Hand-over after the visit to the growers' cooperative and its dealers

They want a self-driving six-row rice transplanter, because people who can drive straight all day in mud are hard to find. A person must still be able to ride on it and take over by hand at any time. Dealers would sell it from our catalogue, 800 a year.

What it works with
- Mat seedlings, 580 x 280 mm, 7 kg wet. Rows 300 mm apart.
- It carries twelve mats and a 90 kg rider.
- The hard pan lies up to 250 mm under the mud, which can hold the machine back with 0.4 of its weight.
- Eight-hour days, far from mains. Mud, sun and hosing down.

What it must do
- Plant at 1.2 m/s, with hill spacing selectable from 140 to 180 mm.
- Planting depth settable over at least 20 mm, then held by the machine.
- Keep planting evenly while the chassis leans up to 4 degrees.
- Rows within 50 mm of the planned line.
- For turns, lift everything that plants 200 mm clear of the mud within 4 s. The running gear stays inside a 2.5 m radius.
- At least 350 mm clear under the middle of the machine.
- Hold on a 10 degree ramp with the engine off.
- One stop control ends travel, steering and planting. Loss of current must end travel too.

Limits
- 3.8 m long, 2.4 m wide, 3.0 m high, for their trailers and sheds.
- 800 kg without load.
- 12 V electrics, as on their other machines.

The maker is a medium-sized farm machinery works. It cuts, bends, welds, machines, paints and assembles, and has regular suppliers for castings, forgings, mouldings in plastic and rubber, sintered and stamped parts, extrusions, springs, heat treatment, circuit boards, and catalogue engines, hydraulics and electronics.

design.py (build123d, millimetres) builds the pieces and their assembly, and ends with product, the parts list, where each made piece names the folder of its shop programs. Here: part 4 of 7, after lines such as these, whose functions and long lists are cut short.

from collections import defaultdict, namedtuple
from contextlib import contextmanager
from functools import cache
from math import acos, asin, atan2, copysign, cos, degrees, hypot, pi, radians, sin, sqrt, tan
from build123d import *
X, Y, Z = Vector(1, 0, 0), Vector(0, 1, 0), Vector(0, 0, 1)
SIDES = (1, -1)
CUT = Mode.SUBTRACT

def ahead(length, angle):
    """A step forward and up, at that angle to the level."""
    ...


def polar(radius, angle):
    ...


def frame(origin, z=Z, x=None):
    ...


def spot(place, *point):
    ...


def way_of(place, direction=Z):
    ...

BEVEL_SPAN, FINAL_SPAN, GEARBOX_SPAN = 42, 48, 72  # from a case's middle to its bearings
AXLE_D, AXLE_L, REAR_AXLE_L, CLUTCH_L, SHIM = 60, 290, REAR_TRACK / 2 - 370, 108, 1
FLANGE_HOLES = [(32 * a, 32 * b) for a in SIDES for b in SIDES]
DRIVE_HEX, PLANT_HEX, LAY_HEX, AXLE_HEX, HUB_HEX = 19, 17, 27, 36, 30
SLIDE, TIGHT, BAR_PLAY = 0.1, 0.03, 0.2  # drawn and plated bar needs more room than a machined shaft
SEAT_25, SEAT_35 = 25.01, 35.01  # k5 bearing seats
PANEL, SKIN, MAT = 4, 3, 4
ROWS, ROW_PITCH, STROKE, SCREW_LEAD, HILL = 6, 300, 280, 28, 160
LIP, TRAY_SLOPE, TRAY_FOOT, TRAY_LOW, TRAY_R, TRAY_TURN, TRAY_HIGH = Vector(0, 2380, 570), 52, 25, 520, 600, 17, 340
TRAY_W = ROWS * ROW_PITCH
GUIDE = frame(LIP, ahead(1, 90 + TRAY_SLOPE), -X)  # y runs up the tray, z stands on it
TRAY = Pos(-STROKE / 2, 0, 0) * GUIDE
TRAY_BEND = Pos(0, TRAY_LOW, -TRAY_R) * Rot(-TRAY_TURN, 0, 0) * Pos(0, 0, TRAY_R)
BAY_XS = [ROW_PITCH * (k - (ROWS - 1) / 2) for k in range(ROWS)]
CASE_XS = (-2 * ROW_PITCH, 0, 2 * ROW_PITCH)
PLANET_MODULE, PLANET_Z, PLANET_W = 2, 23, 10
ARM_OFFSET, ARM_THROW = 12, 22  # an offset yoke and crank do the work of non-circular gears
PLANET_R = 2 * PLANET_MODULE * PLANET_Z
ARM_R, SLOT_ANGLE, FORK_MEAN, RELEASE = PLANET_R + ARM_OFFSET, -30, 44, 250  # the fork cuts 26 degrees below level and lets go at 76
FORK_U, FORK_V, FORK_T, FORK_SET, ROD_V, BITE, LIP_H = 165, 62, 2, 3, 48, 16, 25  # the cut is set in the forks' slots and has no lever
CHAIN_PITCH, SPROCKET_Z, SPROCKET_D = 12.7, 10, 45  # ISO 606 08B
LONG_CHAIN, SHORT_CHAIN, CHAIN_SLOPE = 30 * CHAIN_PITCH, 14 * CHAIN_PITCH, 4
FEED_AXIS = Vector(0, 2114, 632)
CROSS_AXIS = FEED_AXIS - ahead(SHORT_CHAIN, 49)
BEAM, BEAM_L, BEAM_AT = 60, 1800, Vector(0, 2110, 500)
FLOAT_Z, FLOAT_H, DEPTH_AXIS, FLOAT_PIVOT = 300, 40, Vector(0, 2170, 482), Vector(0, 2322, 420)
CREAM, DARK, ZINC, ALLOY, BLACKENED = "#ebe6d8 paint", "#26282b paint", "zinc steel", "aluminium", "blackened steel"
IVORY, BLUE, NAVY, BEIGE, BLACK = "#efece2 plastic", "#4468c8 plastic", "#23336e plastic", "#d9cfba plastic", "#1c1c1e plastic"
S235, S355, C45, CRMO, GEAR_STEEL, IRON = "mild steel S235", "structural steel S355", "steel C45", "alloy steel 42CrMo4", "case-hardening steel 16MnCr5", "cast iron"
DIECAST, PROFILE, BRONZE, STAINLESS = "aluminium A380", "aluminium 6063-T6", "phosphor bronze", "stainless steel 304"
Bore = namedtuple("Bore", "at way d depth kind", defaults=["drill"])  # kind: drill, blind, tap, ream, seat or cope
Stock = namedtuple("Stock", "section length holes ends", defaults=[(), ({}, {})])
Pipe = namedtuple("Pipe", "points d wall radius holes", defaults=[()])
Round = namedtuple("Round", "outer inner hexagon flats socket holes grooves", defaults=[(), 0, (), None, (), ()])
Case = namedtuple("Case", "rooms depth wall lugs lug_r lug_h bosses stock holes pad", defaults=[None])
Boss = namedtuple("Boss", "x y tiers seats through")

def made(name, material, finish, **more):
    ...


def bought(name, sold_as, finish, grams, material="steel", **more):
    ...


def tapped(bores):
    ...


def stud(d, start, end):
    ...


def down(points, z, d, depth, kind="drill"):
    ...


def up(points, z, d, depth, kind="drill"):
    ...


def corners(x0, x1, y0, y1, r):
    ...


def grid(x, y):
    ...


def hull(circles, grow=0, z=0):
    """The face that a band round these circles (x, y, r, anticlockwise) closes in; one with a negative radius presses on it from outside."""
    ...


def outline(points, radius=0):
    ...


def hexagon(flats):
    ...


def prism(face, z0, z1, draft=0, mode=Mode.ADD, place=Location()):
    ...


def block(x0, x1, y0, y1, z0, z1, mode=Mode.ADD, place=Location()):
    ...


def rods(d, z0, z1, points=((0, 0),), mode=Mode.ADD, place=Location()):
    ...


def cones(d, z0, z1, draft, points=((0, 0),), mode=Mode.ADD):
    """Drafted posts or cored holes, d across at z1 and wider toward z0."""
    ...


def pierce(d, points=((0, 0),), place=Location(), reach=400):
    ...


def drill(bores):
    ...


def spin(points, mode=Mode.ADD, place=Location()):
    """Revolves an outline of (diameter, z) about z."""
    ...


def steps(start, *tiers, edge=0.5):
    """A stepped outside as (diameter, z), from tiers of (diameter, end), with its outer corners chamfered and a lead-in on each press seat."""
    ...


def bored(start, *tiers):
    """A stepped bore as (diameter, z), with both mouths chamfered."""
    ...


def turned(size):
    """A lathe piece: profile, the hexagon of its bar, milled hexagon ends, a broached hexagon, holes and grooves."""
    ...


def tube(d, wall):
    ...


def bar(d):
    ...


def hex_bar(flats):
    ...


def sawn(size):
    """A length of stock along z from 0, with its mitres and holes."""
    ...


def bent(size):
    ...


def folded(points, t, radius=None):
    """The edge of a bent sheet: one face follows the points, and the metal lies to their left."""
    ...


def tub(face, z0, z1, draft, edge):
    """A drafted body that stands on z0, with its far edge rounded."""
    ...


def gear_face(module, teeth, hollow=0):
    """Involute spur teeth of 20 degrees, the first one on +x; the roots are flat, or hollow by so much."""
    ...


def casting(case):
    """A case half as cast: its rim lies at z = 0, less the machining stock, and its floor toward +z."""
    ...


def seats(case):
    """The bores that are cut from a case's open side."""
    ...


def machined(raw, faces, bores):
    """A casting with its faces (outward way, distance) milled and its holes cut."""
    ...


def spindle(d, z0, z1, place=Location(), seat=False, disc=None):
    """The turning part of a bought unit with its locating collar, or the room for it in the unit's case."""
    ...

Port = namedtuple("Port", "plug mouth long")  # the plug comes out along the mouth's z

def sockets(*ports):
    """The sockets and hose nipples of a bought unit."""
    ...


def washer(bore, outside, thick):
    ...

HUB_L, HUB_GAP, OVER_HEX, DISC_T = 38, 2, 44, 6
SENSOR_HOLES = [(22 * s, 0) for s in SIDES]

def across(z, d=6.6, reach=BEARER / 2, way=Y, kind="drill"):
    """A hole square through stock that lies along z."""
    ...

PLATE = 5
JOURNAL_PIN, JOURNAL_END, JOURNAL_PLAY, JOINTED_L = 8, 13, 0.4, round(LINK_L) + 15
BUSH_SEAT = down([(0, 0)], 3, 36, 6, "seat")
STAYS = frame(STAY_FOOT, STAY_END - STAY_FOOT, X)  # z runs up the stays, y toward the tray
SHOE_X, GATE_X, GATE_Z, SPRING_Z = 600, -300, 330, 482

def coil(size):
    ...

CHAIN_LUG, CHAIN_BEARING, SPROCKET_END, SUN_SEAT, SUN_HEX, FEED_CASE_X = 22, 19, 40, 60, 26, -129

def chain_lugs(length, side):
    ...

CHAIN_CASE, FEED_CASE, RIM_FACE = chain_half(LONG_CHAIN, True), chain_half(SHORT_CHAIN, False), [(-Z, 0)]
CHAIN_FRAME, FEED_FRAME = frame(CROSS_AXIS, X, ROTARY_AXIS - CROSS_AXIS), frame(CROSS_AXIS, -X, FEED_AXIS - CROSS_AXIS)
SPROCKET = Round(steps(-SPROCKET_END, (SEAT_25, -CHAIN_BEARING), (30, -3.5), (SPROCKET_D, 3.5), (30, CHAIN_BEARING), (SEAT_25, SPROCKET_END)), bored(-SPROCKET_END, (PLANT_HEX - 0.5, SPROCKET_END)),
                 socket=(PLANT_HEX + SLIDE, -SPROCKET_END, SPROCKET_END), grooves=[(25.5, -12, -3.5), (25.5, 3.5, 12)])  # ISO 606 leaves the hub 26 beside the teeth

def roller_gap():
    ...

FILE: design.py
@made("Sprocket", C45, BLACKENED)
def make_sprocket():
    with BuildPart() as sprocket:
        turned(SPROCKET)
        extrude([Rot(0, 0, 360 / SPROCKET_Z * k) * roller_gap() for k in range(SPROCKET_Z)], 4, both=True, mode=CUT)
    return sprocket.part


def roller_chain(length):
    wheels = [(0, 0, SPROCKET_D / 2), (length, 0, SPROCKET_D / 2)]
    with BuildPart() as chain:
        prism(hull(wheels, 4), -8.5, 8.5)
        prism(hull(wheels, -8.8), -8.5, 8.5, mode=CUT)
        prism(hull(wheels, 0.05), -3.9, 3.9, mode=CUT)
    return chain.part


@bought("Planting chain", "roller chain 08B-1, 70 links", BLACKENED, 650)
def make_planting_chain():
    return roller_chain(LONG_CHAIN)


@bought("Feed chain", "roller chain 08B-1, 38 links", BLACKENED, 330)
def make_feed_chain():
    return roller_chain(SHORT_CHAIN)


GUIDE_FOOT, GUIDE_BOLT = -30, (-CHAIN_LUG - 28, 58)
BRACKET_BOLT = [Bore(spot(GUIDE, *GUIDE_BOLT, GUIDE_FOOT), -way_of(GUIDE), 6.6, PLATE)]
SIDE_VIEW = Location(Plane.YZ)
DEPTH_D = 20


def seen(point):
    return (point.Y, point.Z)


@made("Case bracket", S235, CREAM)
def make_case_bracket():
    back, low, high = BEAM_AT.Y + BEAM / 2, BEAM_AT.Z - BEAM / 2, BEAM_AT.Z + BEAM / 2
    held = chain_lugs(LONG_CHAIN, 1)[:2]
    far = spot(CHAIN_FRAME, *held[1])
    with BuildPart() as bracket:
        prism(folded([(-CHAIN_LUG - 42, GUIDE_FOOT), (-CHAIN_LUG, GUIDE_FOOT), (-CHAIN_LUG, GUIDE_FOOT - 25)][::-1], PLATE), -72, -42, place=GUIDE * Location(Plane.XZ))
        prism(outline([(back, low - 8), (CROSS_AXIS.Y + 35, low - 10), (far.Y + 12, far.Z - 14), (far.Y + 12, far.Z + 9), (LIP.Y - 30, far.Z + 9), seen(spot(GUIDE, 0, 42, GUIDE_FOOT - 25)), seen(spot(GUIDE, 0, 72, GUIDE_FOOT - 25)), (back, high)]), CHAIN_LUG, CHAIN_LUG + PLATE, place=SIDE_VIEW)
        pierce(58, place=CHAIN_FRAME)
        pierce(6.2, held, CHAIN_FRAME)
        pierce(DEPTH_D + 0.3, [seen(DEPTH_AXIS)], SIDE_VIEW)
        drill(BRACKET_BOLT)
    return bracket.part


@made("Feed bracket", S235, CREAM)
def make_feed_bracket():
    foot = BEAM_AT + Z * BEAM / 2 - FEED_AXIS
    with BuildPart() as bracket:
        prism(outline([(foot.Y - 26, foot.Z), (foot.Y + 26, foot.Z), (46, -44), (46, 46), (-46, 46), (-46, -44)], [0, 0, 10, 10, 10, 10]), 0, PLATE)
        pierce(44)
        pierce(9, FLANGE_HOLES)
    return bracket.part


@made("Feed shim", STAINLESS, "stainless steel")
def make_feed_shim():
    with BuildPart() as shim:
        prism(hull(corners(-44, 44, -44, 44, 10)), 0, SHIM)
        pierce(44)
        pierce(9, FLANGE_HOLES)
    return shim.part


FEED_LUG = spot(FEED_FRAME, *chain_lugs(SHORT_CHAIN, 1)[1])


@made("Feed stay", S235, CREAM)
def make_feed_stay():
    top = BEAM_AT.Z + BEAM / 2
    with BuildPart() as stay:
        prism(outline([(BEAM_AT.Y - 10, top), (BEAM_AT.Y + 25, top), (FEED_LUG.Y + 22, FEED_LUG.Z + 10), (FEED_LUG.Y - 10, FEED_LUG.Z + 20)], [0, 0, 6, 6]), 0, PLATE)
        pierce(6.6, [seen(FEED_LUG)])
    return stay.part


CROSS_END, ROTARY_SPLIT, ROTARY_BOSS = CASE_XS[-1] + SPROCKET_END, 96, 32
ROTARY_END = ROTARY_SPLIT + ROTARY_BOSS


def tapped_bar(half):
    return Stock(hex_bar(PLANT_HEX), 2 * half, [*up([(0, 0)], 0, 8, 23, "tap"), *down([(0, 0)], 2 * half, 8, 23, "tap")])


CROSS_SHAFT, ROTARY_SHAFT = tapped_bar(CROSS_END), tapped_bar(ROTARY_END)
SLEEVE_GAP = SPROCKET_END + 2  # loose sleeves cover the cross shaft, kept between the cases' faces
LONG_SLEEVE, SHORT_SLEEVE = (Stock(tube(32, 6), span - 2 * SLEEVE_GAP) for span in (CASE_XS[2], FEED_CASE_X - CASE_XS[0]))


@made("Cross shaft", C45, ZINC)
def make_cross_shaft():
    with BuildPart() as shaft:
        sawn(CROSS_SHAFT)
    return shaft.part


@made("Long sleeve", "PVC", BLACK)
def make_long_sleeve():
    with BuildPart() as sleeve:
        sawn(LONG_SLEEVE)
    return sleeve.part


@made("Short sleeve", "PVC", BLACK)
def make_short_sleeve():
    with BuildPart() as sleeve:
        sawn(SHORT_SLEEVE)
    return sleeve.part


@made("Rotary shaft", C45, ZINC)
def make_rotary_shaft():
    with BuildPart() as shaft:
        sawn(ROTARY_SHAFT)
    return shaft.part


# ==== Rotary cases: a fixed sun and two idlers keep both planets' yokes from turning; each yoke rocks its arm's crank from the tray to upright

ROTARY_ROOM, ROTARY_LUGS, ROTARY_DOWELS, PLANET_D = [(-96, 0, 41), (96, 0, 41)], grid(72, 49), [(0, 49 * s) for s in SIDES], 14
SLOT_W, THROW_W, TRACK_D, END_PLAY = 6, 8, 12, 0.3
ROTARY_DEEP = (PLANET_W + SLOT_W + THROW_W + 1) / 2
GEAR_AT, THROW_AT = END_PLAY + PLANET_W / 2 - ROTARY_DEEP, ROTARY_DEEP - END_PLAY - THROW_W / 2
NEEDLE_D, NEEDLE_SEAT, HUB_NEEDLE_L, SLEEVE_HEX, NEEDLE_FROM = 12, 16, 12, 16.6, ROTARY_DEEP + 0.2
NEEDLE_END = NEEDLE_FROM + PLANET_W
IDLER_XS, PLANET_XS, ARM_XS = ([r * s for s in SIDES] for r in (PLANET_R / 2, PLANET_R, ARM_R))
IDLER_BOSSES = [Boss(x, 0, [(23, NEEDLE_END + 3)], [(NEEDLE_SEAT, NEEDLE_END)], None) for x in IDLER_XS]
PLANET_PIN_L = 24
PLANET_PIN_END = PLANET_PIN_L - GEAR_AT - PLANET_W / 2 + END_PLAY
ROTARY_INNER = Case(ROTARY_ROOM, ROTARY_DEEP, 3.5, ROTARY_LUGS + ROTARY_DOWELS, 6, 12,
                    [Boss(0, 0, [(45, 29)], [(37, NEEDLE_FROM + HUB_NEEDLE_L), (31, 27.5)], (31, "seat")), *IDLER_BOSSES, *[Boss(x, 0, [(21, PLANET_PIN_END + 2.5)], [(NEEDLE_D, PLANET_PIN_END)], None) for x in PLANET_XS]], 0.6,
                    [*up(ROTARY_LUGS, 0, 5, 12, "tap"), *up(ROTARY_DOWELS, 0, 5, 12, "ream")])
ROTARY_OUTER = Case(ROTARY_ROOM, ROTARY_DEEP, 3.5, ROTARY_LUGS + ROTARY_DOWELS, 6, 9, [*[Boss(x, 0, [(28, ROTARY_BOSS)], [(16.5, ROTARY_BOSS - 1.5)], (16.5, "seat")) for x in (0, *ARM_XS)], *IDLER_BOSSES], 0.6,
                    [*up(ROTARY_LUGS, 0, 5.5, 9), *up(ROTARY_DOWELS, 0, 5, 9, "ream")])
ROTARY_SOCKETS = [(PLANT_HEX + SLIDE, 0), *[(SLEEVE_HEX - TIGHT, x) for x in ARM_XS]]


@made("Rotary case", DIECAST, ALLOY)
def make_rotary_case():
    with BuildPart() as piece:
        machined(casting(ROTARY_INNER), RIM_FACE, seats(ROTARY_INNER) + ROTARY_INNER.holes)
    return piece.part


@made("Rotary cover", DIECAST, ALLOY)
def make_rotary_cover():
    with BuildPart() as cover:
        machined(casting(ROTARY_OUTER), RIM_FACE, seats(ROTARY_OUTER) + ROTARY_OUTER.holes)
        for flats, x in ROTARY_SOCKETS:
            prism(hexagon(flats), 0, ROTARY_BOSS, mode=CUT, place=Pos(x, 0))
    return cover.part


CORE_R, ROOT_HOLLOW = 0.3, 0.32
YOKE_PINS, TRACK_HOLE = [polar(14.5, 120 * s) for s in SIDES], down([(ARM_THROW, 0)], THROW_W / 2, 6, THROW_W, "tap")


def rocked(angle):
    """How far an arm stands above its mean slope when its end of the case is at that angle."""
    return degrees(asin(ARM_OFFSET / ARM_THROW * sin(radians(angle - SLOT_ANGLE))))


def cored_hexagon(flats, turn=0):
    return hull([(*polar((flats - TIGHT - 2 * CORE_R) / sqrt(3), turn + 60 * k), CORE_R) for k in range(6)])


def sintered_gear(*holes):
    with BuildPart() as gear:
        prism(gear_face(PLANET_MODULE, PLANET_Z, ROOT_HOLLOW), -PLANET_W / 2, PLANET_W / 2)
        extrude(list(holes), PLANET_W, both=True, mode=CUT)
    return gear.part


@made("Sun gear", "sintered steel", BLACKENED)
def make_sun_gear():
    return sintered_gear(cored_hexagon(SUN_HEX, CHAIN_SLOPE - SLOT_ANGLE))


@made("Idler gear", "sintered steel", BLACKENED)
def make_idler_gear():
    return sintered_gear(cored_hexagon(PLANET_D))


@made("Planet gear", "sintered steel", BLACKENED)
def make_planet_gear():
    return sintered_gear(hull([(0, 0, NEEDLE_SEAT / 2)]), *[hull([(*p, 2.5)]) for p in YOKE_PINS])


@made("Planet yoke", "sintered steel", BLACKENED)
def make_planet_yoke():
    with BuildPart() as yoke:
        near, far = ARM_THROW - ARM_OFFSET - 1, ARM_THROW + ARM_OFFSET + 1
        prism(hull([(0, 0, 20), (far, -9, 1.5), (far, 9, 1.5)]), -SLOT_W / 2, SLOT_W / 2)
        prism(hull([(x, 0, (TRACK_D + SLIDE) / 2) for x in (near, 2 * far)]), -SLOT_W, SLOT_W, mode=CUT)
        pierce(5, YOKE_PINS)
    return yoke.part


@made("Arm crank", "sintered steel", BLACKENED, threads=tapped(TRACK_HOLE))
def make_arm_crank():
    with BuildPart() as crank:
        prism(hull([(0, 0, 14), (ARM_THROW, 0, 7)]), -THROW_W / 2, THROW_W / 2)
        prism(cored_hexagon(PLANET_D, FORK_MEAN - SLOT_ANGLE), -THROW_W, THROW_W, mode=CUT)
        drill(TRACK_HOLE)
    return crank.part


@bought("Track roller", "needle track roller 12 x 6 on an M6 stud", "steel", 7, threads=stud(6, (0, 0, 0), (0, 0, -7.5)))
def make_track_roller():
    with BuildPart() as roller:
        spin([(0, -7.5), *steps(-7.5, (6, 0), (9, 0.5), (TRACK_D, SLOT_W), edge=0.3), (0, SLOT_W)])
        prism(hexagon(3), 3, SLOT_W, mode=CUT)
    return roller.part


@bought("Spring pin", "coiled spring pin ISO 8750 5 x 16", "steel", 1.5)
def make_spring_pin():
    return washer(3.2, 5.09, PLANET_W + SLOT_W)  # as fitted in an H12 hole


@bought("Pin bearing", "drawn cup needle roller bearing HK 1210", "steel", 5)
def make_pin_bearing():
    return washer(NEEDLE_D + 0.04, NEEDLE_SEAT + TIGHT, PLANET_W)


@bought("Hub bearing", "drawn cup needle roller bearing HK 3012", "steel", 23)
def make_hub_bearing():
    return washer(30.04, 37.04, HUB_NEEDLE_L)


ARM_DEEP, ARM_WALL, ARM_HUB, ARM_STOCK, COVER_T = 24, 3, 32, 1.2, 1.5
ROW = ROW_PITCH / 2 - ROTARY_SPLIT  # from a rotary case's joint to its row
ARM_RIM = ROW - ARM_DEEP / 2
SUN_END = ROTARY_SPLIT + GEAR_AT + PLANET_W / 2
SUN_HUB = Round(steps(42, (30, SUN_END)), bored(42, (21, SUN_END)), flats=[(SUN_HEX, 42, SUN_SEAT), (SUN_HEX, SUN_END - PLANET_W, SUN_END)])
IDLER_PIN = Round(steps(END_PLAY - NEEDLE_END, (NEEDLE_D, GEAR_AT - PLANET_W / 2), (PLANET_D + 4, GEAR_AT + PLANET_W / 2), (NEEDLE_D, NEEDLE_END - END_PLAY)), hexagon=PLANET_D)
PLANET_SHAFT = Round(steps(THROW_AT - THROW_W / 2, (PLANET_D - 1, THROW_AT - THROW_W / 2 + 2), (PLANET_D + 4, THROW_AT + THROW_W / 2), (PLANET_D - 0.09, ARM_RIM + ARM_HUB - 0.5)), hexagon=PLANET_D,
                     flats=[(11, ARM_RIM + ARM_DEEP, ARM_RIM + ARM_HUB - 0.5)], holes=down([(0, 0)], ARM_RIM + ARM_HUB - 0.5, 6, 13, "tap"))
SLEEVE_TOP = ARM_RIM + ARM_DEEP - 0.4
CAM_SLEEVE = Round(steps(ROTARY_DEEP, (18, SLEEVE_TOP)), bored(ROTARY_DEEP, (PLANET_D, SLEEVE_TOP)), flats=[(SLEEVE_HEX, ROTARY_DEEP, ROTARY_BOSS), (SLEEVE_HEX, ROW - 4, SLEEVE_TOP)])  # its flats clock the cam to the case


@made("Sun hub", C45, BLACKENED)
def make_sun_hub():
    with BuildPart() as hub:
        turned(SUN_HUB)
    return hub.part


@made("Idler pin", C45, "steel")
def make_idler_pin():
    with BuildPart() as pin:
        turned(IDLER_PIN)
    return pin.part


@made("Planet shaft", C45, "steel")
def make_planet_shaft():
    with BuildPart() as shaft:
        turned(PLANET_SHAFT)
    return shaft.part


@made("Cam sleeve", BRONZE, "bronze")
def make_cam_sleeve():
    with BuildPart() as sleeve:
        turned(CAM_SLEEVE)
    return sleeve.part


# ==== Planting arms: x runs along the fork and y toward its back, from the planet shaft's axis

ARM_ROOM = [(0, 0, 22), (26, 4, 12), (36, 55, 6), (-24, 55, 6), (-24, 38, 6)]
ARM_LUGS, LEVER_PIVOT, NOSE_END, FORK_SCREWS = [(-30, 18), (4, 66), (18, -21)], (24, 13), 96, (62, 82)
LEVER_NOSE, LEVER_TIP, LEVER_SWING, CAM_LOW = (13.5, -94, 4), (26, 108, 3.5), 36, 11.5
NOSE_AT, TIP_AT = (Vector(LEVER_PIVOT) + Vector(polar(*end[:2])) for end in (LEVER_NOSE, LEVER_TIP))
CAM_HIGH = round(NOSE_AT.length - LEVER_NOSE[2] - 0.05, 1)
ROTARY_PHASE, SPRING_SEAT, GUIDE_BUSH_L = 60, -29.3, 40
COLLAR_AT, LEVER_BOSS = TIP_AT.X, ARM_DEEP / 2 + 3.2
CAM_TIMING = FORK_MEAN - RELEASE - rocked(RELEASE)


def arm_casting(hand):
    """The arm as cast, its open side at z = 0; hand -1 is the mirror image."""
    flip = lambda points: [(p[0], hand * p[1], *p[2:]) for p in points]
    room, stock = flip(ARM_ROOM)[::hand], ARM_STOCK
    with BuildPart() as arm:
        add(tub(hull(room, ARM_WALL), -stock, ARM_DEEP + ARM_WALL, 1.5, 4))
        add(tub(hull(flip(corners(36, NOSE_END + 1.1, ROD_V - 9.5, FORK_V + stock, 3))[::hand]), -stock, ARM_DEEP - 3, 1.5, 2))
        cones(10, -stock, 12, 1.5, flip(ARM_LUGS))
        cones(20, ARM_DEEP + 1, ARM_HUB, 2)
        add(tub(hull(room), -stock, ARM_DEEP, 1.5, 1), mode=CUT)
        cones(11, ARM_DEEP + 1, LEVER_BOSS, 3, flip([LEVER_PIVOT]))
        cones(8, ARM_DEEP - 1, ARM_HUB - 3, 3, mode=CUT)
    return arm.part


def arm_holes(hand):
    return [*up([(x, hand * y) for x, y in ARM_LUGS], 0, 4, 12, "tap"), *up([(LEVER_PIVOT[0], hand * LEVER_PIVOT[1])], LEVER_BOSS, 6, ARM_DEEP + ARM_WALL - LEVER_BOSS, "ream"), *up([(0, 0)], ARM_DEEP, 10.8, ARM_HUB - ARM_DEEP),
            Bore((NOSE_END, hand * ROD_V, ARM_DEEP / 2), -X, 12, NOSE_END - 39, "ream"), *[Bore((u, hand * FORK_V, ARM_DEEP / 2), Y * -hand, 5, 9, "tap") for u in FORK_SCREWS]]


ARM_SOCKET, FORK_SEAT = (11 + SLIDE / 2, ARM_DEEP, ARM_HUB), 50


def planting_arm(hand):
    with BuildPart() as arm:
        machined(arm_casting(hand), [(-Z, 0), (X, NOSE_END)], arm_holes(hand))
        block(FORK_SEAT, NOSE_END + 1, hand * FORK_V, hand * (FORK_V + 5), -1, ARM_DEEP, CUT)
        prism(hexagon(ARM_SOCKET[0]), *ARM_SOCKET[1:], mode=CUT)
    return arm.part


@made("Right arm", "aluminium A356", ALLOY)
def make_right_arm():
    return planting_arm(1)


@made("Left arm", "aluminium A356", ALLOY)
def make_left_arm():
    return planting_arm(-1)


COVER_CORNERS = [(-18, -24), (27, -33), (42, 0), (45, 65), (4, 74), (-34, 64), (-40, 16)]


@made("Arm cover", "steel DC01", "#c8281e paint")
def make_arm_cover():
    with BuildPart() as cover:
        prism(outline(COVER_CORNERS, 8), -COVER_T / 2, COVER_T / 2)
        pierce(18.3)
        pierce(4.5, ARM_LUGS)
    return cover.part


def cam_face():
    """The cam lets the rod go just before the lowest point of the fork's path, and draws it back while the fork rises."""
    ramp = lambda a0, a1, r0, r1: Edge.make_three_point_arc(polar(r0, a0), polar((r0 + r1) / 2, (a0 + a1) / 2), polar(r1, a1))
    return Face(Wire([Edge.make_line(polar(CAM_HIGH, 0), polar(CAM_LOW, 40)), ramp(40, 70, CAM_LOW, CAM_LOW), ramp(70, 145, CAM_LOW, CAM_HIGH), ramp(145, 360, CAM_HIGH, CAM_HIGH)]))


@made("Cam", "sintered steel", BLACKENED)
def make_cam():
    with BuildPart() as cam:
        prism(cam_face(), -4, 4)
        prism(outline([polar((SLEEVE_HEX - TIGHT) / sqrt(3), CAM_TIMING + 60 * k) for k in range(6)], 3), -4, 4, mode=CUT)
    return cam.part


@made("Push lever", "sintered steel", BLACKENED)
def make_push_lever():
    with BuildPart() as lever:
        prism(hull([(0, 0, 5), (*polar(*LEVER_NOSE[:2]), LEVER_NOSE[2])]), -3, 3)
        prism(hull([(0, 0, 4.5), (*polar(*LEVER_TIP[:2]), 1.6)]), -3, 3)
        rods(2 * LEVER_TIP[2], -3, 3, [polar(*LEVER_TIP[:2])])
        rods(11, -3, 3)
        pierce(6.1)
    return lever.part


LEVER_PIN = Round(steps(-5.2, (10, -3.2), (6.03, ARM_DEEP / 2 + ARM_WALL)))
ROD_THREAD = (COLLAR_AT - 7, COLLAR_AT + 7)
PUSH_ROD = Round(steps(-22, (4.5, ROD_THREAD[0]), (6, ROD_THREAD[1] + 3), (8, FORK_U - 16), edge=0.4))
PUSHER = Round(steps(FORK_U - 28, (14, FORK_U - 16)), bored(FORK_U - 28, (8, FORK_U - 16)))
ROD_COLLAR = Round(steps(-7, (23, -3.55), (10, 7)), holes=down([(0, 0)], 7, 6, 14, "tap"))
PUSH_SPRING = dict(wire=1.4, outer=11, active_coils=16, free_length=68, fitted_length=round(COLLAR_AT - 7 - SPRING_SEAT, 1))


@made("Lever pin", C45, "steel")
def make_lever_pin():
    with BuildPart() as pin:
        turned(LEVER_PIN)
    return pin.part


@made("Push rod", STAINLESS, "stainless steel", threads=stud(6, (0, 0, ROD_THREAD[0]), (0, 0, ROD_THREAD[1])))
def make_push_rod():
    with BuildPart() as rod:
        turned(PUSH_ROD)
    return rod.part


@made("Pusher", STAINLESS, "stainless steel")
def make_pusher():
    with BuildPart() as pusher:
        turned(PUSHER)
    return pusher.part


@made("Rod collar", C45, BLACKENED, threads=tapped(ROD_COLLAR.holes))
def make_rod_collar():
    with BuildPart() as collar:
        turned(ROD_COLLAR)
    return collar.part


@bought("Guide bush", "sintered bronze bush 8 x 12 x 40", "bronze", 17, "sintered bronze")
def make_guide_bush():
    return washer(8.06, 12.04, GUIDE_BUSH_L)


WIPER_L, V_RING_L, V_RING_SET = 3, 5.5, 4.8


@bought("Rod wiper", "wiper ring 8 x 12 x 3 NBR", "black rubber", 0.3, "rubber NBR")
def make_rod_wiper():
    return washer(7.6, 12.1, WIPER_L)


def v_ring(shaft):
    with BuildPart() as ring:
        spin([(shaft - 0.6, 0), (shaft + 6, 0), (shaft + 6, 3), (shaft + 3, 3.2), (shaft + 7, V_RING_L - 0.4), (shaft + 6, V_RING_L), (shaft - 0.6, 3)])
    return ring.part


@bought("Arm seal", "V-ring for an 18 mm shaft, NBR", "black rubber", 1, "rubber NBR")
def make_arm_seal():
    return v_ring(18)


@bought("Hub seal", "V-ring for a 30 mm shaft, NBR", "black rubber", 2, "rubber NBR")
def make_hub_seal():
    return v_ring(30)


@bought("Swivel seal", "V-ring for a 74 mm shaft, NBR", "black rubber", 5, "rubber NBR")
def make_swivel_seal():
    return v_ring(74)


@made("Push spring", "spring steel", "steel")
def make_push_spring():
    return coil(PUSH_SPRING)


FORK_HALF = [(FORK_SEAT + 2, 7), (FORK_U - 45, 7), (FORK_U, 7), (FORK_U, 4.8), (FORK_U - 42, 2)]
FORK_CORNERS = [*[p for k, p in enumerate(FORK_HALF) if k != 1], *[(u, -w) for k, (u, w) in enumerate(FORK_HALF) if k != 1][::-1]]


@made("Fork", "stainless steel 420", "stainless steel")
def make_fork():
    with BuildPart() as fork:
        prism(outline(FORK_CORNERS, 1), 0, FORK_T)
        extrude([hull([(u - FORK_SET, 0, 2.65), (u + FORK_SET, 0, 2.65)]) for u in FORK_SCREWS], FORK_T, mode=CUT)
    return fork.part


# ==== Seedling tray: sections are drawn as (up the tray, off the tray)

ALONG_TRAY = frame((0, 0, 0), X, Y)
GUIDE_L, NOTCH_W = TRAY_W + STROKE + 60, 28
GUIDE_SECTION = [(-3, LIP_H), (-3, -3), (21, -3), (21, -22), (42, -22), (42, GUIDE_FOOT), (70, GUIDE_FOOT), (70, -23), (47, -23), (47, -9), (43, -9), (43, -18), (24.5, -18), (24.5, 0), (0, 0), (0, LIP_H)]
SIDE_T = 3
END_STOP_X = TRAY_W / 2 + SIDE_T + STROKE / 2 + 5
GUIDE_RAIL = Stock({"type": "polygon", "outline": GUIDE_SECTION}, GUIDE_L, [*[Bore((GUIDE_BOLT[1], GUIDE_FOOT, GUIDE_L / 2 + GUIDE_BOLT[0] - x), Y, 6, 7, "tap") for x in CASE_XS],
                                                                      *[Bore((58, -23, GUIDE_L / 2 + END_STOP_X * s), -Y, 6, 7, "tap") for s in SIDES]])


@made("Guide rail", PROFILE, ALLOY)
def make_guide_rail():
    with BuildPart() as rail:
        sawn(GUIDE_RAIL)
        extrude([frame((0, -3, GUIDE_L / 2 + x), Y, X) * hull(corners(-20, BITE + 3, -NOTCH_W / 2, NOTCH_W / 2, 6)) for x in BAY_XS], LIP_H + 3, mode=CUT)
    return rail.part


def rail_holes(s, d, deep, offsets, top=0):
    return [Bore((s, top, TRAY_W / 2 + x + dx), -Y, d, deep) for x in BAY_XS for dx in offsets]


def end_holes(s, n):
    return [Bore((s, n, 0), Z, 3.8, 18, "blind"), Bore((s, n, TRAY_W), -Z, 3.8, 18, "blind")]


SLIDER_X, FOOT_S, MID_S, ROLLER_SS, ROLLER_N, ROLLER_D, FEED_BELT = -ROW_PITCH, 62, 485, (125, 405), -22, 36, (90, 5)
BELT_XS, TOP_S, EXTENSION_XS = (-65, 65), TRAY_HIGH - 2, (-95, 95)
FOOT_RAIL = Stock({"type": "polygon", "outline": [(25, 0), (25, -4), (30, -4), (28.5, -11), (39, -11), (37.5, -4), (49, -4), (49, -9), (76, -9), (76, 0)]}, TRAY_W,
                  [*rail_holes(FOOT_S, 3.8, 9, (0,)), *end_holes(33.8, -4.5), Bore((FOOT_S - 3, 0, TRAY_W / 2 + SLIDER_X), -Y, 6, 9, "tap")])
SLIDE_STRIP = Stock({"type": "polygon", "outline": [(24.9, -4.1), (24.9, -14.9), (42.6, -14.9), (42.6, -4.1), (37.7, -4.1), (39.2, -11.1), (28.3, -11.1), (29.8, -4.1)]}, TRAY_W)
MID_RAIL_SECTION = [(-22, 0), (-22, -20), (-19, -20), (-19, -5), (14, -5), (14, -12), (22, -12), (22, 0)]
TRAY_RAIL = Stock({"type": "polygon", "outline": [(-s, n) for s, n in MID_RAIL_SECTION]}, TRAY_W, [*rail_holes(0, 3.8, 5, (0,)), *end_holes(-18, -6), Bore((-18, 0, TRAY_W / 2 + SLIDER_X), -Y, 5, 12, "tap")])
RUNNER_RAIL = Stock({"type": "polygon", "outline": [(-18, 0), (-18, -18), (-10.3, -18), (-10.3, -5.8), (10.3, -5.8), (10.3, -18), (15, -18), (15, 0)]}, TRAY_W, end_holes(-14, -6))
TOP_RAIL = Stock({"type": "polygon", "outline": [(-26, 0), (-26, -12), (-18, -12), (-18, -4), (27, -4), (27, -32), (30, -32), (30, 0)]}, TRAY_W, [*rail_holes(-10, 3.8, 4, (0,)), *rail_holes(16, 3.8, 4, EXTENSION_XS), *end_holes(-22, -6)])


@made("Foot rail", PROFILE, ALLOY)
def make_foot_rail():
    with BuildPart() as rail:
        sawn(FOOT_RAIL)
    return rail.part


@made("Slide strip", "acetal (POM)", BLACK)
def make_slide_strip():
    with BuildPart() as strip:
        sawn(SLIDE_STRIP)
    return strip.part


@made("Tray rail", PROFILE, ALLOY)
def make_tray_rail():
    with BuildPart() as rail:
        sawn(TRAY_RAIL)
    return rail.part


@made("Runner rail", PROFILE, ALLOY)
def make_runner_rail():
    with BuildPart() as rail:
        sawn(RUNNER_RAIL)
    return rail.part


@made("Top rail", PROFILE, ALLOY)
def make_top_rail():
    with BuildPart() as rail:
        sawn(TOP_RAIL)
    return rail.part


DIVIDER_H, BACK_RIBS = 42, range(-115, 116, 46)


def up_the_tray(points, start=TRAY_FOOT, beyond=0):
    """Draws a section (across, off the tray) along the tray's straight, bend and straight."""
    section = Location(Plane.XZ) * outline(points)
    extrude(Pos(0, start) * section, TRAY_LOW - start, dir=Y)
    revolve(Pos(0, TRAY_LOW) * section, Axis((0, TRAY_LOW, -TRAY_R), -X), TRAY_TURN)
    extrude(TRAY_BEND * section, TRAY_HIGH + beyond, dir=way_of(TRAY_BEND, Y))


@made("Tray bay", "PP", "#cdbfa8 plastic")
def make_tray_bay():
    half = ROW_PITCH / 2 - 0.2
    ribs = [p for x in (-130, -97, -65, -33, -12, 12, 33, 65, 97, 130) for p in ((x - 1.2, 0), (x - 0.7, 2.5), (x + 0.7, 2.5), (x + 1.2, 0))]
    wall = [(half - 3.6, 0), (half - 2.8, DIVIDER_H), (half - 0.8, DIVIDER_H), (half, -SKIN)]
    with BuildPart() as bay:
        up_the_tray([*[(-x, n) for x, n in wall[::-1]], *ribs, *wall])
        for x in BACK_RIBS:  # between the tray rail and the runner rail
            up_the_tray([(x - 1.2, -SKIN + 0.5), (x - 0.7, -SKIN - 3), (x + 0.7, -SKIN - 3), (x + 1.2, -SKIN + 0.5)], MID_S + 25, -135)
        prism(outline([(TRAY_FOOT - 1, 2), (TRAY_FOOT + 20, 50), (TRAY_FOOT - 1, 50)]), -200, 200, mode=CUT, place=ALONG_TRAY)
        prism(outline([(TRAY_HIGH + 1, 2.6), (TRAY_HIGH + 1, 50), (TRAY_HIGH - 110, 50)]), -200, 200, mode=CUT, place=TRAY_BEND * ALONG_TRAY)
        split(bisect_by=Plane(spot(TRAY_BEND, 0, TRAY_HIGH - 0.2, -SKIN), z_dir=ahead(1, -2)))
        extrude([hull(corners(x - FEED_BELT[0] / 2 - 0.3, x + FEED_BELT[0] / 2 + 0.3, ROLLER_SS[0] - 20, ROLLER_SS[1] + 20, 2)) for x in BELT_XS], 5, both=True, mode=CUT)
        pierce(5.5, [(0, FOOT_S), (0, MID_S), tuple(spot(TRAY_BEND, 0, TOP_S - 10, -1.5))[:2]])
        pierce(6.5, [tuple(spot(TRAY_BEND, 0, TOP_S - 10, -1.5))[:2]])
    return bay.part


EXTENSION_L, EXTENSION_W, SLATS = 375, 284, 8


@made("Tray extension", "PP", NAVY)
def make_tray_extension():
    half, pitch = EXTENSION_W / 2, (EXTENSION_W - 14) / (SLATS - 1)
    rim = [(6 - half, 6, 6), (half - 6, 6, 6), (half - 40, EXTENSION_L - 40, 40), (40 - half, EXTENSION_L - 40, 40)]
    slats = [pitch * (k - (SLATS - 1) / 2) for k in range(SLATS)]
    with BuildPart() as comb:
        prism(hull(rim), 0, SKIN)
        prism(hull([(19 - half, 33, 5), (half - 19, 33, 5), (*rim[2][:2], 26), (*rim[3][:2], 26)]), 0, SKIN, mode=CUT)
        extrude([outline([(x - 6, 10), (x + 6, 10), (x + 6, EXTENSION_L - 8), (x - 6, EXTENSION_L - 8)]) for x in slats[1:-1]], SKIN)
        block(8 - half, half - 8, 150, 158, 0, SKIN)
        extrude([-outline([(x - 1.5, 34), (x + 1.5, 34), (x + 1.5, EXTENSION_L - 32), (x - 1.5, EXTENSION_L - 32)]) for x in slats], 14, taper=1.5)
        pierce(5.5, [(x, 13) for x in EXTENSION_XS])
    return comb.part


def on_bend(s, n):
    return seen(spot(TRAY_BEND, 0, s, n))


SIDE_SCREWS = [(33.8, -4.5 - SKIN), (MID_S - 18, -6 - SKIN), on_bend(TRAY_HIGH - 124, -6 - SKIN), on_bend(TOP_S - 22, -6 - SKIN)]
ROLLER_HEX, ROLLER_L, ROLLER_SEAT, ROLLER_NECK, BEARER_T = 12, 105, 20, 16, 12


@made("Tray side", "aluminium 5052-H32", "#77746e paint")
def make_tray_side():
    with BuildPart() as side:
        prism(outline([(26, 52), (26, -16), (42, -16), (42, -8), (49, -8), (49, -21), (78, -21), (100, -62), (TRAY_LOW + 80, -62), on_bend(TRAY_HIGH - 170, -50), on_bend(TRAY_HIGH - 140, -24), on_bend(TRAY_HIGH + 30, -36), on_bend(TRAY_HIGH + 30, 14), on_bend(TRAY_HIGH - 90, 52), (TRAY_LOW + 97, 52)],
                      [12, 1, 1, 1, 1, 1, 3, 12, 400, 20, 20, 10, 20, 150, 600]), -SIDE_T / 2, SIDE_T / 2)
        pierce(5.5, SIDE_SCREWS)
        pierce(ROLLER_SEAT + 0.1, [(s, ROLLER_N) for s in ROLLER_SS])
        for s in KEEPER_SS:
            prism(hull([(s, 40, 24), (s, KEEPER_N, 12)]), -SIDE_T / 2, SIDE_T / 2)
        pierce(6.6, [(s, KEEPER_N) for s in KEEPER_SS])
    return side.part


KEEPER_SS, KEEPER_N, KEEPER_D, WIRE_D = (130, 430), 85, 12, 6
WIRE_N = KEEPER_N - (KEEPER_D + WIRE_D) / 2
KEEPER_BAR = Stock(bar(KEEPER_D), TRAY_W, [*up([(0, 0)], 0, 6, 16, "tap"), *down([(0, 0)], TRAY_W, 6, 16, "tap")])
KEEPER_WIRE = Pipe([(0, 30, 34), (0, 70, 34), (0, 108, WIRE_N), (0, 450, WIRE_N), (0, 500, KEEPER_N + 20)], WIRE_D, 0, 15)
ROLLER = Stock({"type": "polygon", "outline": [polar(ROLLER_D / 2 - (k % 2) * 0.6, 10 * k) for k in range(36)], "holes": [[polar((ROLLER_HEX + 0.2) / sqrt(3), 60 * k) for k in range(6)],
                *[[polar(r, 60 * k + 30 + a) for r, a in ((9, -20), (15.5, -24), (15.5, 0), (15.5, 24), (9, 20))] for k in range(6)]]}, ROLLER_L)
ROLLER_END, ROLLER_PLAY = TRAY_W / 2 + SIDE_T + 1, 1  # end play at each side
ROLLER_SHAFT = Stock(hex_bar(ROLLER_HEX), 2 * ROLLER_END, [*up([(0, 0)], 0, 6, 16, "tap"), *down([(0, 0)], 2 * ROLLER_END, 6, 16, "tap")])
ROLLER_GAP = ROW_PITCH - 2 * ROLLER_L - ROLLER_NECK
ROLLER_JOURNAL = Round(steps(0, (ROLLER_SEAT - 0.2, ROLLER_NECK)), bored(0, (ROLLER_HEX, ROLLER_NECK)), socket=(ROLLER_HEX + SLIDE, 0, ROLLER_NECK))
BEARER_HOLES = [*down([(s, ROLLER_N) for s in ROLLER_SS], BEARER_T / 2, ROLLER_SEAT, BEARER_T, "ream"), Bore((FOOT_S, -12, 0), -Y, 3.8, 9), Bore((MID_S, -8, 0), -Y, 3.8, 18)]
ROLLER_BUSH = Round(steps(-ROLLER_GAP / 2, (26, -ROLLER_PLAY), (ROLLER_SEAT - 0.2, SIDE_T + 1)), bored(-ROLLER_GAP / 2, (ROLLER_HEX, SIDE_T + 1)), socket=(ROLLER_HEX + SLIDE, -ROLLER_GAP / 2, SIDE_T + 1))
ROLLER_SPACER = Stock(tube(18, 2), ROLLER_GAP)


@made("Keeper bar", STAINLESS, "stainless steel")
def make_keeper_bar():
    with BuildPart() as piece:
        sawn(KEEPER_BAR)
    return piece.part


@made("Keeper wire", STAINLESS, "stainless steel")
def make_keeper_wire():
    with BuildPart() as wire:
        bent(KEEPER_WIRE)
    return wire.part


@made("Roller", PROFILE, ALLOY)
def make_roller():
    with BuildPart() as roller:
        sawn(ROLLER)
    return roller.part


@made("Roller shaft", STAINLESS, "stainless steel")
def make_roller_shaft():
    with BuildPart() as shaft:
        sawn(ROLLER_SHAFT)
    return shaft.part


@made("Roller spacer", PROFILE, ALLOY)
def make_roller_spacer():
    with BuildPart() as spacer:
        sawn(ROLLER_SPACER)
    return spacer.part


@made("Roller journal", "stainless steel 303", "stainless steel")
def make_roller_journal():
    with BuildPart() as journal:
        turned(ROLLER_JOURNAL)
    return journal.part


@made("Roller bearer", "acetal (POM)", BLACK)
def make_roller_bearer():
    """In the middle of each bay it holds the two shafts apart against the belts"""
    with BuildPart() as bearer:
        prism(outline([(50, -12), (50, -21), (80, -21), (105, -39), (430, -39), (470, -26), (498, -26), (498, -8), (474, -8), (474, -16), (460, -16), (440, -5), (100, -5), (80, -12)], 1.5), -BEARER_T / 2, BEARER_T / 2)
        drill(BEARER_HOLES)
    return bearer.part


@made("Drag disc", STAINLESS, "stainless steel")
def make_drag_disc():
    with BuildPart() as disc:
        rods(34, 0, 3)
        pierce(6.2)
    return disc.part


@bought("Drag washer", "rubber friction washer 20 x 32 x 1.2, squeezed to 1", "black rubber", 1, "rubber NBR")
def make_drag_washer():
    return washer(ROLLER_SEAT, 32, 1.2)


@made("Roller bush", "acetal (POM)", BLACK)
def make_roller_bush():
    with BuildPart() as bush:
        turned(ROLLER_BUSH)
    return bush.part


@bought("Feed belt", "endless studded rubber belt 90 x 5 x 660, stretched by 2%", "black rubber", 300, "rubber")
def make_feed_belt():
    rollers = [(s, ROLLER_N, ROLLER_D / 2) for s in ROLLER_SS]
    with BuildPart() as belt:
        prism(Face(hull(rollers, FEED_BELT[1]).outer_wire(), [hull(rollers, 0.02).outer_wire()]), -FEED_BELT[0] / 2, FEED_BELT[0] / 2)
    return belt.part


# ==== Tray drive: a reversing screw moves the tray, and a striker at each of its ends steps the belts

SLIDER_AT = spot(TRAY, SLIDER_X, 0, 0).X
FEED_S, FEED_N = seen((GUIDE.inverse() * Pos(FEED_AXIS)).position)
SLIDER_L, SLIDER_W, SLIDER_BOLT, SCREW_D, STRIKER_T, STRIKER_R = 40, 44, 20, 28, 12, 66
STRIKER_PHASE, FEED_STEP = -40, 33  # a striker meets its lever just as the tray turns back
SCREW_FROM, SCREW_L, SLEEVE_END = SLIDER_AT - 22, STROKE + 44, 69
FEED_SLEEVE = Round(steps(-SLEEVE_END, (SEAT_35, -BEVEL_SPAN), (OVER_HEX, BEVEL_SPAN), (SEAT_35, SLEEVE_END)), bored(-SLEEVE_END, (20.5, 25), (PLANT_HEX - 0.5, SLEEVE_END)), AXLE_HEX,
                    socket=(PLANT_HEX + SLIDE, 25, SLEEVE_END))
STRIKER_SPACER = Stock(tube(25, 2.5), SCREW_FROM - STRIKER_T - SLEEVE_END)
FEED_FROM, FEED_JOURNAL = FEED_CASE_X - SPROCKET_END, SCREW_FROM + SCREW_L + STRIKER_T + 14
FEED_SHAFT = tapped_bar((FEED_JOURNAL + JOURNAL_END - FEED_FROM) / 2)


@made("Feed sleeve", CRMO, BLACKENED)
def make_feed_sleeve():
    with BuildPart() as sleeve:
        turned(FEED_SLEEVE)
    return sleeve.part


@made("Striker spacer", S235, ZINC)
def make_striker_spacer():
    with BuildPart() as spacer:
        sawn(STRIKER_SPACER)
    return spacer.part


@made("Feed shaft", C45, ZINC)
def make_feed_shaft():
    with BuildPart() as shaft:
        sawn(FEED_SHAFT)
    return shaft.part


SCREW_UNIT = "self-reversing lead screw 28 x 28, stroke 280, with hexagon bore and pawl nut"
SLIDER_HOLES = [Bore((SLIDER_BOLT * s, SLIDER_W / 2, 0), -Y, 6.6, SLIDER_W) for s in SIDES]

@made("Screw bracket", S235, CREAM)
def make_screw_bracket():
    foot = BEAM_AT + Z * BEAM / 2 - FEED_AXIS
    with BuildPart() as bracket:
        prism(outline([(-27, foot.Z), (27, foot.Z), (27, 27), (-27, 27)], [0, 0, 20, 20]), -3, 3)
        drill(BUSH_SEAT)
    return bracket.part


@bought("Reversing screw", SCREW_UNIT, "steel", 920)
def make_reversing_screw():
    with BuildPart() as screw:
        rods(SCREW_D, 0, SCREW_L)
        prism(hexagon(PLANT_HEX + BAR_PLAY), 0, SCREW_L, mode=CUT)
    return screw.part


@bought("Pawl nut", SCREW_UNIT, "bronze", 600)
def make_pawl_nut():
    with BuildPart() as nut:
        prism(hull(corners(-SLIDER_BOLT - 8, SLIDER_BOLT + 8, -SLIDER_W / 2, SLIDER_W / 2, 3)), -SLIDER_L / 2, SLIDER_L / 2)
        pierce(SCREW_D + 0.2)
        drill(SLIDER_HOLES)
    return nut.part


YOKE_T, YOKE_N, YOKE_LEG, YOKE_FOOT, YOKE_HEAD = 6, FEED_N + SLIDER_W / 2, 84, -18, -21
YOKE_HOLES, YOKE_THREADS = [(FOOT_S - 3, 6.6), (MID_S - 18, 5.5)], [Bore((FEED_S + SLIDER_BOLT * s, YOKE_N, 0), Y, 6, YOKE_T, "tap") for s in SIDES]


@made("Tray yoke", S235, ZINC)
def make_tray_yoke():
    with BuildPart() as yoke:
        prism(folded([(FOOT_S - 13, YOKE_FOOT), (YOKE_LEG, YOKE_FOOT), (YOKE_LEG, YOKE_N), (FEED_S + 60, YOKE_N), (MID_S - 50, YOKE_HEAD), (MID_S, YOKE_HEAD)], YOKE_T), -20, 20)
        for s, d in YOKE_HOLES:
            pierce(d, place=frame((s, 0, 0), Y))
        drill(YOKE_THREADS)
    return yoke.part


CLUTCH_PAIR = "one-way roller clutch 28 x 74 with hexagon bore"
LEVER_REST, LEVER_END = (YOKE_LEG + YOKE_T + 4.05 - ROLLER_SS[0], -55), (40, -116)


@bought("Ratchet hub", CLUTCH_PAIR, "steel", 80)
def make_ratchet_hub():
    with BuildPart() as hub:
        spindle(18, -ROLLER_GAP / 2, ROLLER_GAP / 2)
        prism(hexagon(ROLLER_HEX + SLIDE), -50, 50, mode=CUT)
    return hub.part


@bought("Ratchet ring", CLUTCH_PAIR, "steel", 170)
def make_ratchet_ring():
    with BuildPart() as ring:
        rods(28, -36, 36)
        spindle(18, -40, 40, seat=True)
    return ring.part


FEED_LEVER_HOLES = [*down([(0, 0)], 3, 27.96, 6, "seat"), *down([LEVER_REST], 3, 8, 6, "ream")]


@made("Feed lever", S235, ZINC)
def make_feed_lever():
    with BuildPart() as lever:
        prism(hull([(0, 0, 18), (*LEVER_REST, 11), (*LEVER_END, 8)]), -3, 3)
        drill(FEED_LEVER_HOLES)
    return lever.part


@made("Striker", S355, ZINC)
def make_striker():
    with BuildPart() as striker:
        prism(hull([(0, 0, 18), (*polar(STRIKER_R - 8, STRIKER_PHASE), 8)]), 0, STRIKER_T)
        prism(hexagon(PLANT_HEX + 2 * SLIDE), 0, STRIKER_T, mode=CUT)
    return striker.part


# ==== Floats and depth setting

FLOAT_NOSE, FLOAT_TAIL, FLOAT_WALL, FLOAT_ARM_X, FLOAT_SWING, DEPTH_STEP = 1950, 2700, 3.5, 70, 8, 2.5
FLOAT_TOP, FLOAT_LEG, FLOAT_DROP = FLOAT_Z + FLOAT_H, FLOAT_ARM_X + 6.5, (DEPTH_AXIS - FLOAT_PIVOT - spot(Rot(FLOAT_SWING, 0, 0), *(DEPTH_AXIS - FLOAT_PIVOT))).Z
FLOAT_SCREWS, INSERT_D, INSERT_L = [((FLOAT_ARM_X + 28) * s, y) for s in SIDES for y in (2160, 2290)], 10, 14
PIVOT_D, PIVOT_L = 12, 7  # the bolt clamps a sleeve, on which the float arm turns


def float_skin(inset):
    half = [(230 - inset, FLOAT_NOSE + inset), (230 - inset, 2335 - inset), (62 - inset, 2335 - inset), (62 - inset, FLOAT_TAIL - inset)]
    radii = [130 - inset, 60 - inset, 30 + inset, 50 - inset]
    plan = outline([*half, *[(-x, y) for x, y in half[::-1]]], radii + radii[::-1])
    with BuildPart() as skin:
        add([tub(plan, 0, FLOAT_H / 2 - inset, 5, 10 - inset), tub(plan, 0, inset - FLOAT_H / 2, 5, 18 - inset)])
        add([tub(hull([(*p, INSERT_D / 2 - 0.6 + inset)]), FLOAT_H / 2, FLOAT_H / 2 - INSERT_L - 2 - inset, 0, inset) for p in FLOAT_SCREWS], mode=CUT)
    return skin.part


@made("Float", "HDPE", "#7d4632 plastic")
def make_float():
    with BuildPart() as hull_:
        add(float_skin(0))
        add(float_skin(FLOAT_WALL), mode=CUT)
    return hull_.part


INSERT_THREAD = down([(0, 0)], 0, 6, INSERT_L, "tap")


@bought("Float insert", "self-tapping brass insert M6, 10 x 14", "brass", 5, "brass", threads=[*tapped(INSERT_THREAD), {"male": True, "d": INSERT_D, "pitch": -1.5, "from": Vector(), "to": Z * -INSERT_L}])
def make_float_insert():
    with BuildPart() as insert:
        rods(INSERT_D, -INSERT_L, 0)
        drill(INSERT_THREAD)
    return insert.part


@made("Float bracket", S235, ZINC)
def make_float_bracket():
    y, z, r, tail = DEPTH_AXIS.Y, DEPTH_AXIS.Z, DEPTH_D / 2, FLOAT_PIVOT.Z + 16
    with BuildPart() as bracket:
        prism(folded([(FLOAT_LEG, z + 26), (FLOAT_LEG, FLOAT_TOP), (FLOAT_LEG + 36, FLOAT_TOP)], 3), -FLOAT_PIVOT.Y - 16, 22 - y, place=Location(Plane.XZ))
        prism(outline([(y - 30, z + r + 0.05), (y - 30, z - r - FLOAT_DROP), (y + 14, z - r - FLOAT_DROP), (y + 14, z + r + 0.05)], 2), 0, 200, mode=CUT, place=SIDE_VIEW)
        prism(outline([(y + 28, z + 30), (y + 45, tail), (y + 200, tail), (y + 200, z + 30)]), 0, 200, mode=CUT, place=SIDE_VIEW)
        pierce(8.2, [seen(FLOAT_PIVOT)], SIDE_VIEW)
        pierce(6.6, FLOAT_SCREWS, Pos(0, 0, FLOAT_TOP), 4)
    return bracket.part


@made("Right float bracket", S235, ZINC)
def make_right_float_bracket():
    with BuildPart() as bracket:
        mirror(make_float_bracket(), Plane.YZ)
    return bracket.part


@made("Float arm", S235, CREAM)
def make_float_arm():
    with BuildPart() as arm:
        reach = seen(FLOAT_PIVOT - DEPTH_AXIS)
        prism(hull([(6, -8, 17), (*reach, 12)]), -3, 3)
        prism(hull([(0, 0, DEPTH_D / 2 + 0.1), (-30, 30, DEPTH_D / 2 + 8)]), -3, 3, mode=CUT)
        pierce(PIVOT_D + 0.3, [reach])
    return arm.part


@bought("Pivot sleeve", "stainless spacer sleeve 8.2 x 12 x 7", "stainless steel", 3, STAINLESS)
def make_pivot_sleeve():
    return washer(8.2, PIVOT_D, PIVOT_L)


# The mud lifts the centre float's nose; the controller reads that and works the lift valve to keep the planting depth.
FLOAT_SENSOR, FLOAT_PORT = frame((FLOAT_LEG + 27, DEPTH_AXIS.Y - 5, FLOAT_PIVOT.Z + 8), -X, -Z), Port("M8 3", frame((0, 23, 11), Y, X), 10)
FLOAT_SENSOR_HOLES = down(SENSOR_HOLES, 0, 5, 6, "tap")


@bought("Float sensor", "sealed contactless Hall travel sensor 25 mm, 5 V 20 mA", BLACK, 45, "PBT-GF30")
def make_float_sensor():
    with BuildPart() as sensor:
        prism(hull([(x, y, 7) for x, y in SENSOR_HOLES]), 0, 4)
        prism(hull(corners(-16, 16, -10, 14, 3)), 0, 18)
        sockets(FLOAT_PORT)
        pierce(5.5, SENSOR_HOLES)
    return sensor.part


@made("Sensor tab", S235, CREAM)
def make_sensor_tab():
    with BuildPart() as tab:
        top = FLOAT_SENSOR.position.Z - BEAM_AT.Z + BEAM / 2
        prism(outline([(32, -12), (32, 12), (top, 62), (top, 28), (-32, 12), (-32, -12)], [6, 6, 0, 0, 4, 6]), -6, 0)
        drill(FLOAT_SENSOR_HOLES)
    return tab.part


DEPTH_FROM, DEPTH_PINS = CASE_XS[0] - 90, (CASE_XS[0] + CHAIN_LUG - 2.7, CASE_XS[-1] + CHAIN_LUG + PLATE + 2.7)
DEPTH_SHAFT = Stock(tube(DEPTH_D, 4), -2 * DEPTH_FROM, [across(x - DEPTH_FROM, 5, DEPTH_D / 2, kind="ream") for x in DEPTH_PINS])
LEVER_OFF, LATCH_BEND = 105, 1
LEVER_KNEE = DEPTH_AXIS + Z * ((LEVER_OFF - (STAYS.inverse() * Pos(DEPTH_AXIS)).position.Y) / way_of(STAYS, Y).Z)
GATE = STAYS * Pos(0, 0, GATE_Z + 10)


@made("Depth shaft", S235, CREAM)
def make_depth_shaft():
    with BuildPart() as shaft:
        sawn(DEPTH_SHAFT)
    return shaft.part


@made("Depth lever", S355, CREAM)
def make_depth_lever():
    """It stands on edge to the floats' load, and springs sideways out of its notch."""
    circles = [(*seen(DEPTH_AXIS), 17), (*seen(LEVER_KNEE), 12), *[(*seen(spot(STAYS, 0, LEVER_OFF, GATE_Z + z)), 5) for z in (-15, 125)]]
    with BuildPart() as lever:
        for pair in zip(circles, circles[1:]):
            prism(hull(list(pair)), -PLATE / 2, PLATE / 2, place=SIDE_VIEW)
        prism(hull([(*seen(DEPTH_AXIS - Z * z), DEPTH_D / 2 + 0.1 + z / 3) for z in (0, 30)]), -PLATE, PLATE, mode=CUT, place=SIDE_VIEW)
    return lever.part


@made("Depth gate", S235, CREAM)
def make_depth_gate():
    pitch = -(GATE.inverse() * Pos(DEPTH_AXIS)).position.Z * tan(radians(DEPTH_STEP))
    with BuildPart() as gate:
        prism(hull(corners(-22, 32, -10, LEVER_OFF + 50, 6)), 0, 3)
        prism(hull(corners(2.6, 12, LEVER_OFF - 2 * pitch - 6.5, LEVER_OFF + 2 * pitch + 6.5, 1)), 0, 3, mode=CUT)
        extrude([Pos(0, LEVER_OFF + pitch * k) * hull(corners(-3.5, 8, -5.6, 5.6, 0.6)) for k in range(-2, 3)], 3, mode=CUT)
    return gate.part


# ==== Circuits

Unit = namedtuple("Unit", "plug wire amps nets")  # nets from the unit's pin 1 on
CAN_PAIR, BUS_CABLE = ("CAN_H", "CAN_L"), "4x0.5 screened twisted-pair cable"
UNITS = {
    "battery minus": Unit("ring M6", "AWG12 silicone", 27, ["GND"]),
    "battery plus": Unit("ring M6", "AWG12 silicone", 27, ["BATTERY"]),
    "steering motor": Unit("M12 power 4", "4x0.5 screened twisted-pair hybrid cable", 10, ["STEERING", "CAN_H", "GND", "CAN_L"]),
    "receiver": Unit("M12 5", BUS_CABLE, 0.5, [None, "+12V", "GND", *CAN_PAIR]),  # pins to CiA 303-1
    "terminal": Unit("M12 5", BUS_CABLE, 1.2, [None, "+12V", "GND", *CAN_PAIR]),
    "actuator": Unit("M12 5", BUS_CABLE, 3, [None, "ACTUATOR", "GND", *CAN_PAIR]),
    "levers": Unit("Deutsch 6", "6x0.5 PUR cable", 3.2, ["KEY", "+12V", "+5V", "GND", "SPEED_SET", "LIFT_SET"]),
    "steering angle": Unit("M8 3", "3x0.5 PUR cable", 0.02, ["+5V", "STEER_ANGLE", "GND"]),
    "left lamp": Unit("Superseal 2", "2x0.5 PUR cable", 0.5, ["+12V", "LAMPS"]),
    "right lamp": Unit("Superseal 2", "2x0.5 PUR cable", 0.5, ["+12V", "LAMPS"]),
    "brake switch": Unit("Superseal 2", "2x0.5 PUR cable", 3, ["PEDAL", "ACTUATOR"]),
    "valve": Unit("Deutsch 4", "4x0.5 PUR cable", 2, ["COILS", "RAISE", "COILS", "LOWER"]),
    "left clutch": Unit("Deutsch 2", "2x0.5 PUR cable", 2, ["CLUTCHES", "LEFT_CLUTCH"]),
    "right clutch": Unit("Deutsch 2", "2x0.5 PUR cable", 2, ["CLUTCHES", "RIGHT_CLUTCH"]),
    "planting clutch": Unit("Deutsch 2", "2x0.5 PUR cable", 2, ["COILS", "PLANT"]),
    "engine": Unit("Superseal 2", "2x0.5 PUR cable", 1, ["RUN", "START"]),
    "stop button": Unit("Superseal 2", "2x0.5 PUR cable", 0.1, ["+12V", "STOP"]),
    "lift angle": Unit("M8 3", "3x0.5 PUR cable", 0.02, ["+5V", "LIFT_ANGLE", "GND"]),
    "float angle": Unit("M8 3", "3x0.25 robot cable", 0.02, ["+5V", "FLOAT_ANGLE", "GND"]),
    "cooler fan": Unit("Deutsch 2", "2x0.5 PUR cable", 2, ["RUN", "GND"]),
}
JACKETS = {"2x0.5 PUR cable": 4.2, "3x0.25 robot cable": 4.3, "3x0.5 PUR cable": 4.5, "4x0.5 PUR cable": 4.9, "6x0.5 PUR cable": 5.8, BUS_CABLE: 6.2, UNITS["steering motor"].wire: 7.2}
BOARD_PLUGS = {"J1": ["battery minus", "battery plus"], "J2": ["steering motor"], "J3": ["receiver"], "J4": ["terminal", "actuator"], "J5": ["levers", "steering angle", "left lamp", "right lamp", "brake switch"],
               "J6": ["valve", "left clutch", "right clutch", "planting clutch", "engine"], "J7": ["stop button", "lift angle", "float angle", "cooler fan"]}
ANALOGUE, PHASES = ("SPEED_SET", "LIFT_SET", "STEER_ANGLE", "LIFT_ANGLE", "FLOAT_ANGLE"), ("PHASE_U", "PHASE_V", "PHASE_W")


def plug_pins(ref):
    """What hangs on a plug of the controller, from its pin 1 on, as (unit, the unit's pin, net)."""
    return [(name, pin, net) for name in BOARD_PLUGS[ref] for pin, net in enumerate(UNITS[name].nets, 1) if net]

# ==== Assembly: each copy is named where it is put, with its body, its way in and its joins
# Threads in metal get threadlocker; gear cases are filled with oil, chain and rotary cases packed with grease, and all closed with liquid gasket

PLACES, BODIES, LISTS, OPEN_STEPS = defaultdict(list), defaultdict(list), defaultdict(list), [[]]


def way_in(way, travel):
    return {"path": way} if isinstance(way, list) else {"from": way.normalized(), "travel": travel}


def join(copy, others, kind):
    LISTS["joins"] += [[copy, other, kind] for other in ([others] if isinstance(others, str) else others)]


def copy_of(piece, body, place):
    PLACES[piece].append(place)
    BODIES[body].append(f"{piece}-{len(PLACES[piece])}")
    return BODIES[body][-1]


def put(piece, body, places, way=1, travel=120, step=None, **joins):
    """One step of the order. way: 1 or -1 along the piece's own z, a direction, or a list of moves."""
    many = isinstance(places, list)
    copies = [copy_of(piece, body, place) for place in (places if many else [places])]
    OPEN_STEPS[-1].append({"put": copies, **(step or way_in(way_of(PLACES[piece][-1]) * way if isinstance(way, int) else way, travel))})
    for kind, others in joins.items():
        for copy in copies:
            join(copy, others, kind)
    return copies if many else copies[0]


@contextmanager
def group(name, way, travel=300):
    OPEN_STEPS.append([])
    yield
    own = OPEN_STEPS.pop()
    OPEN_STEPS[-1] += [{"group": name, "steps": own}, {"put": ["@" + name], **way_in(way, travel)}]
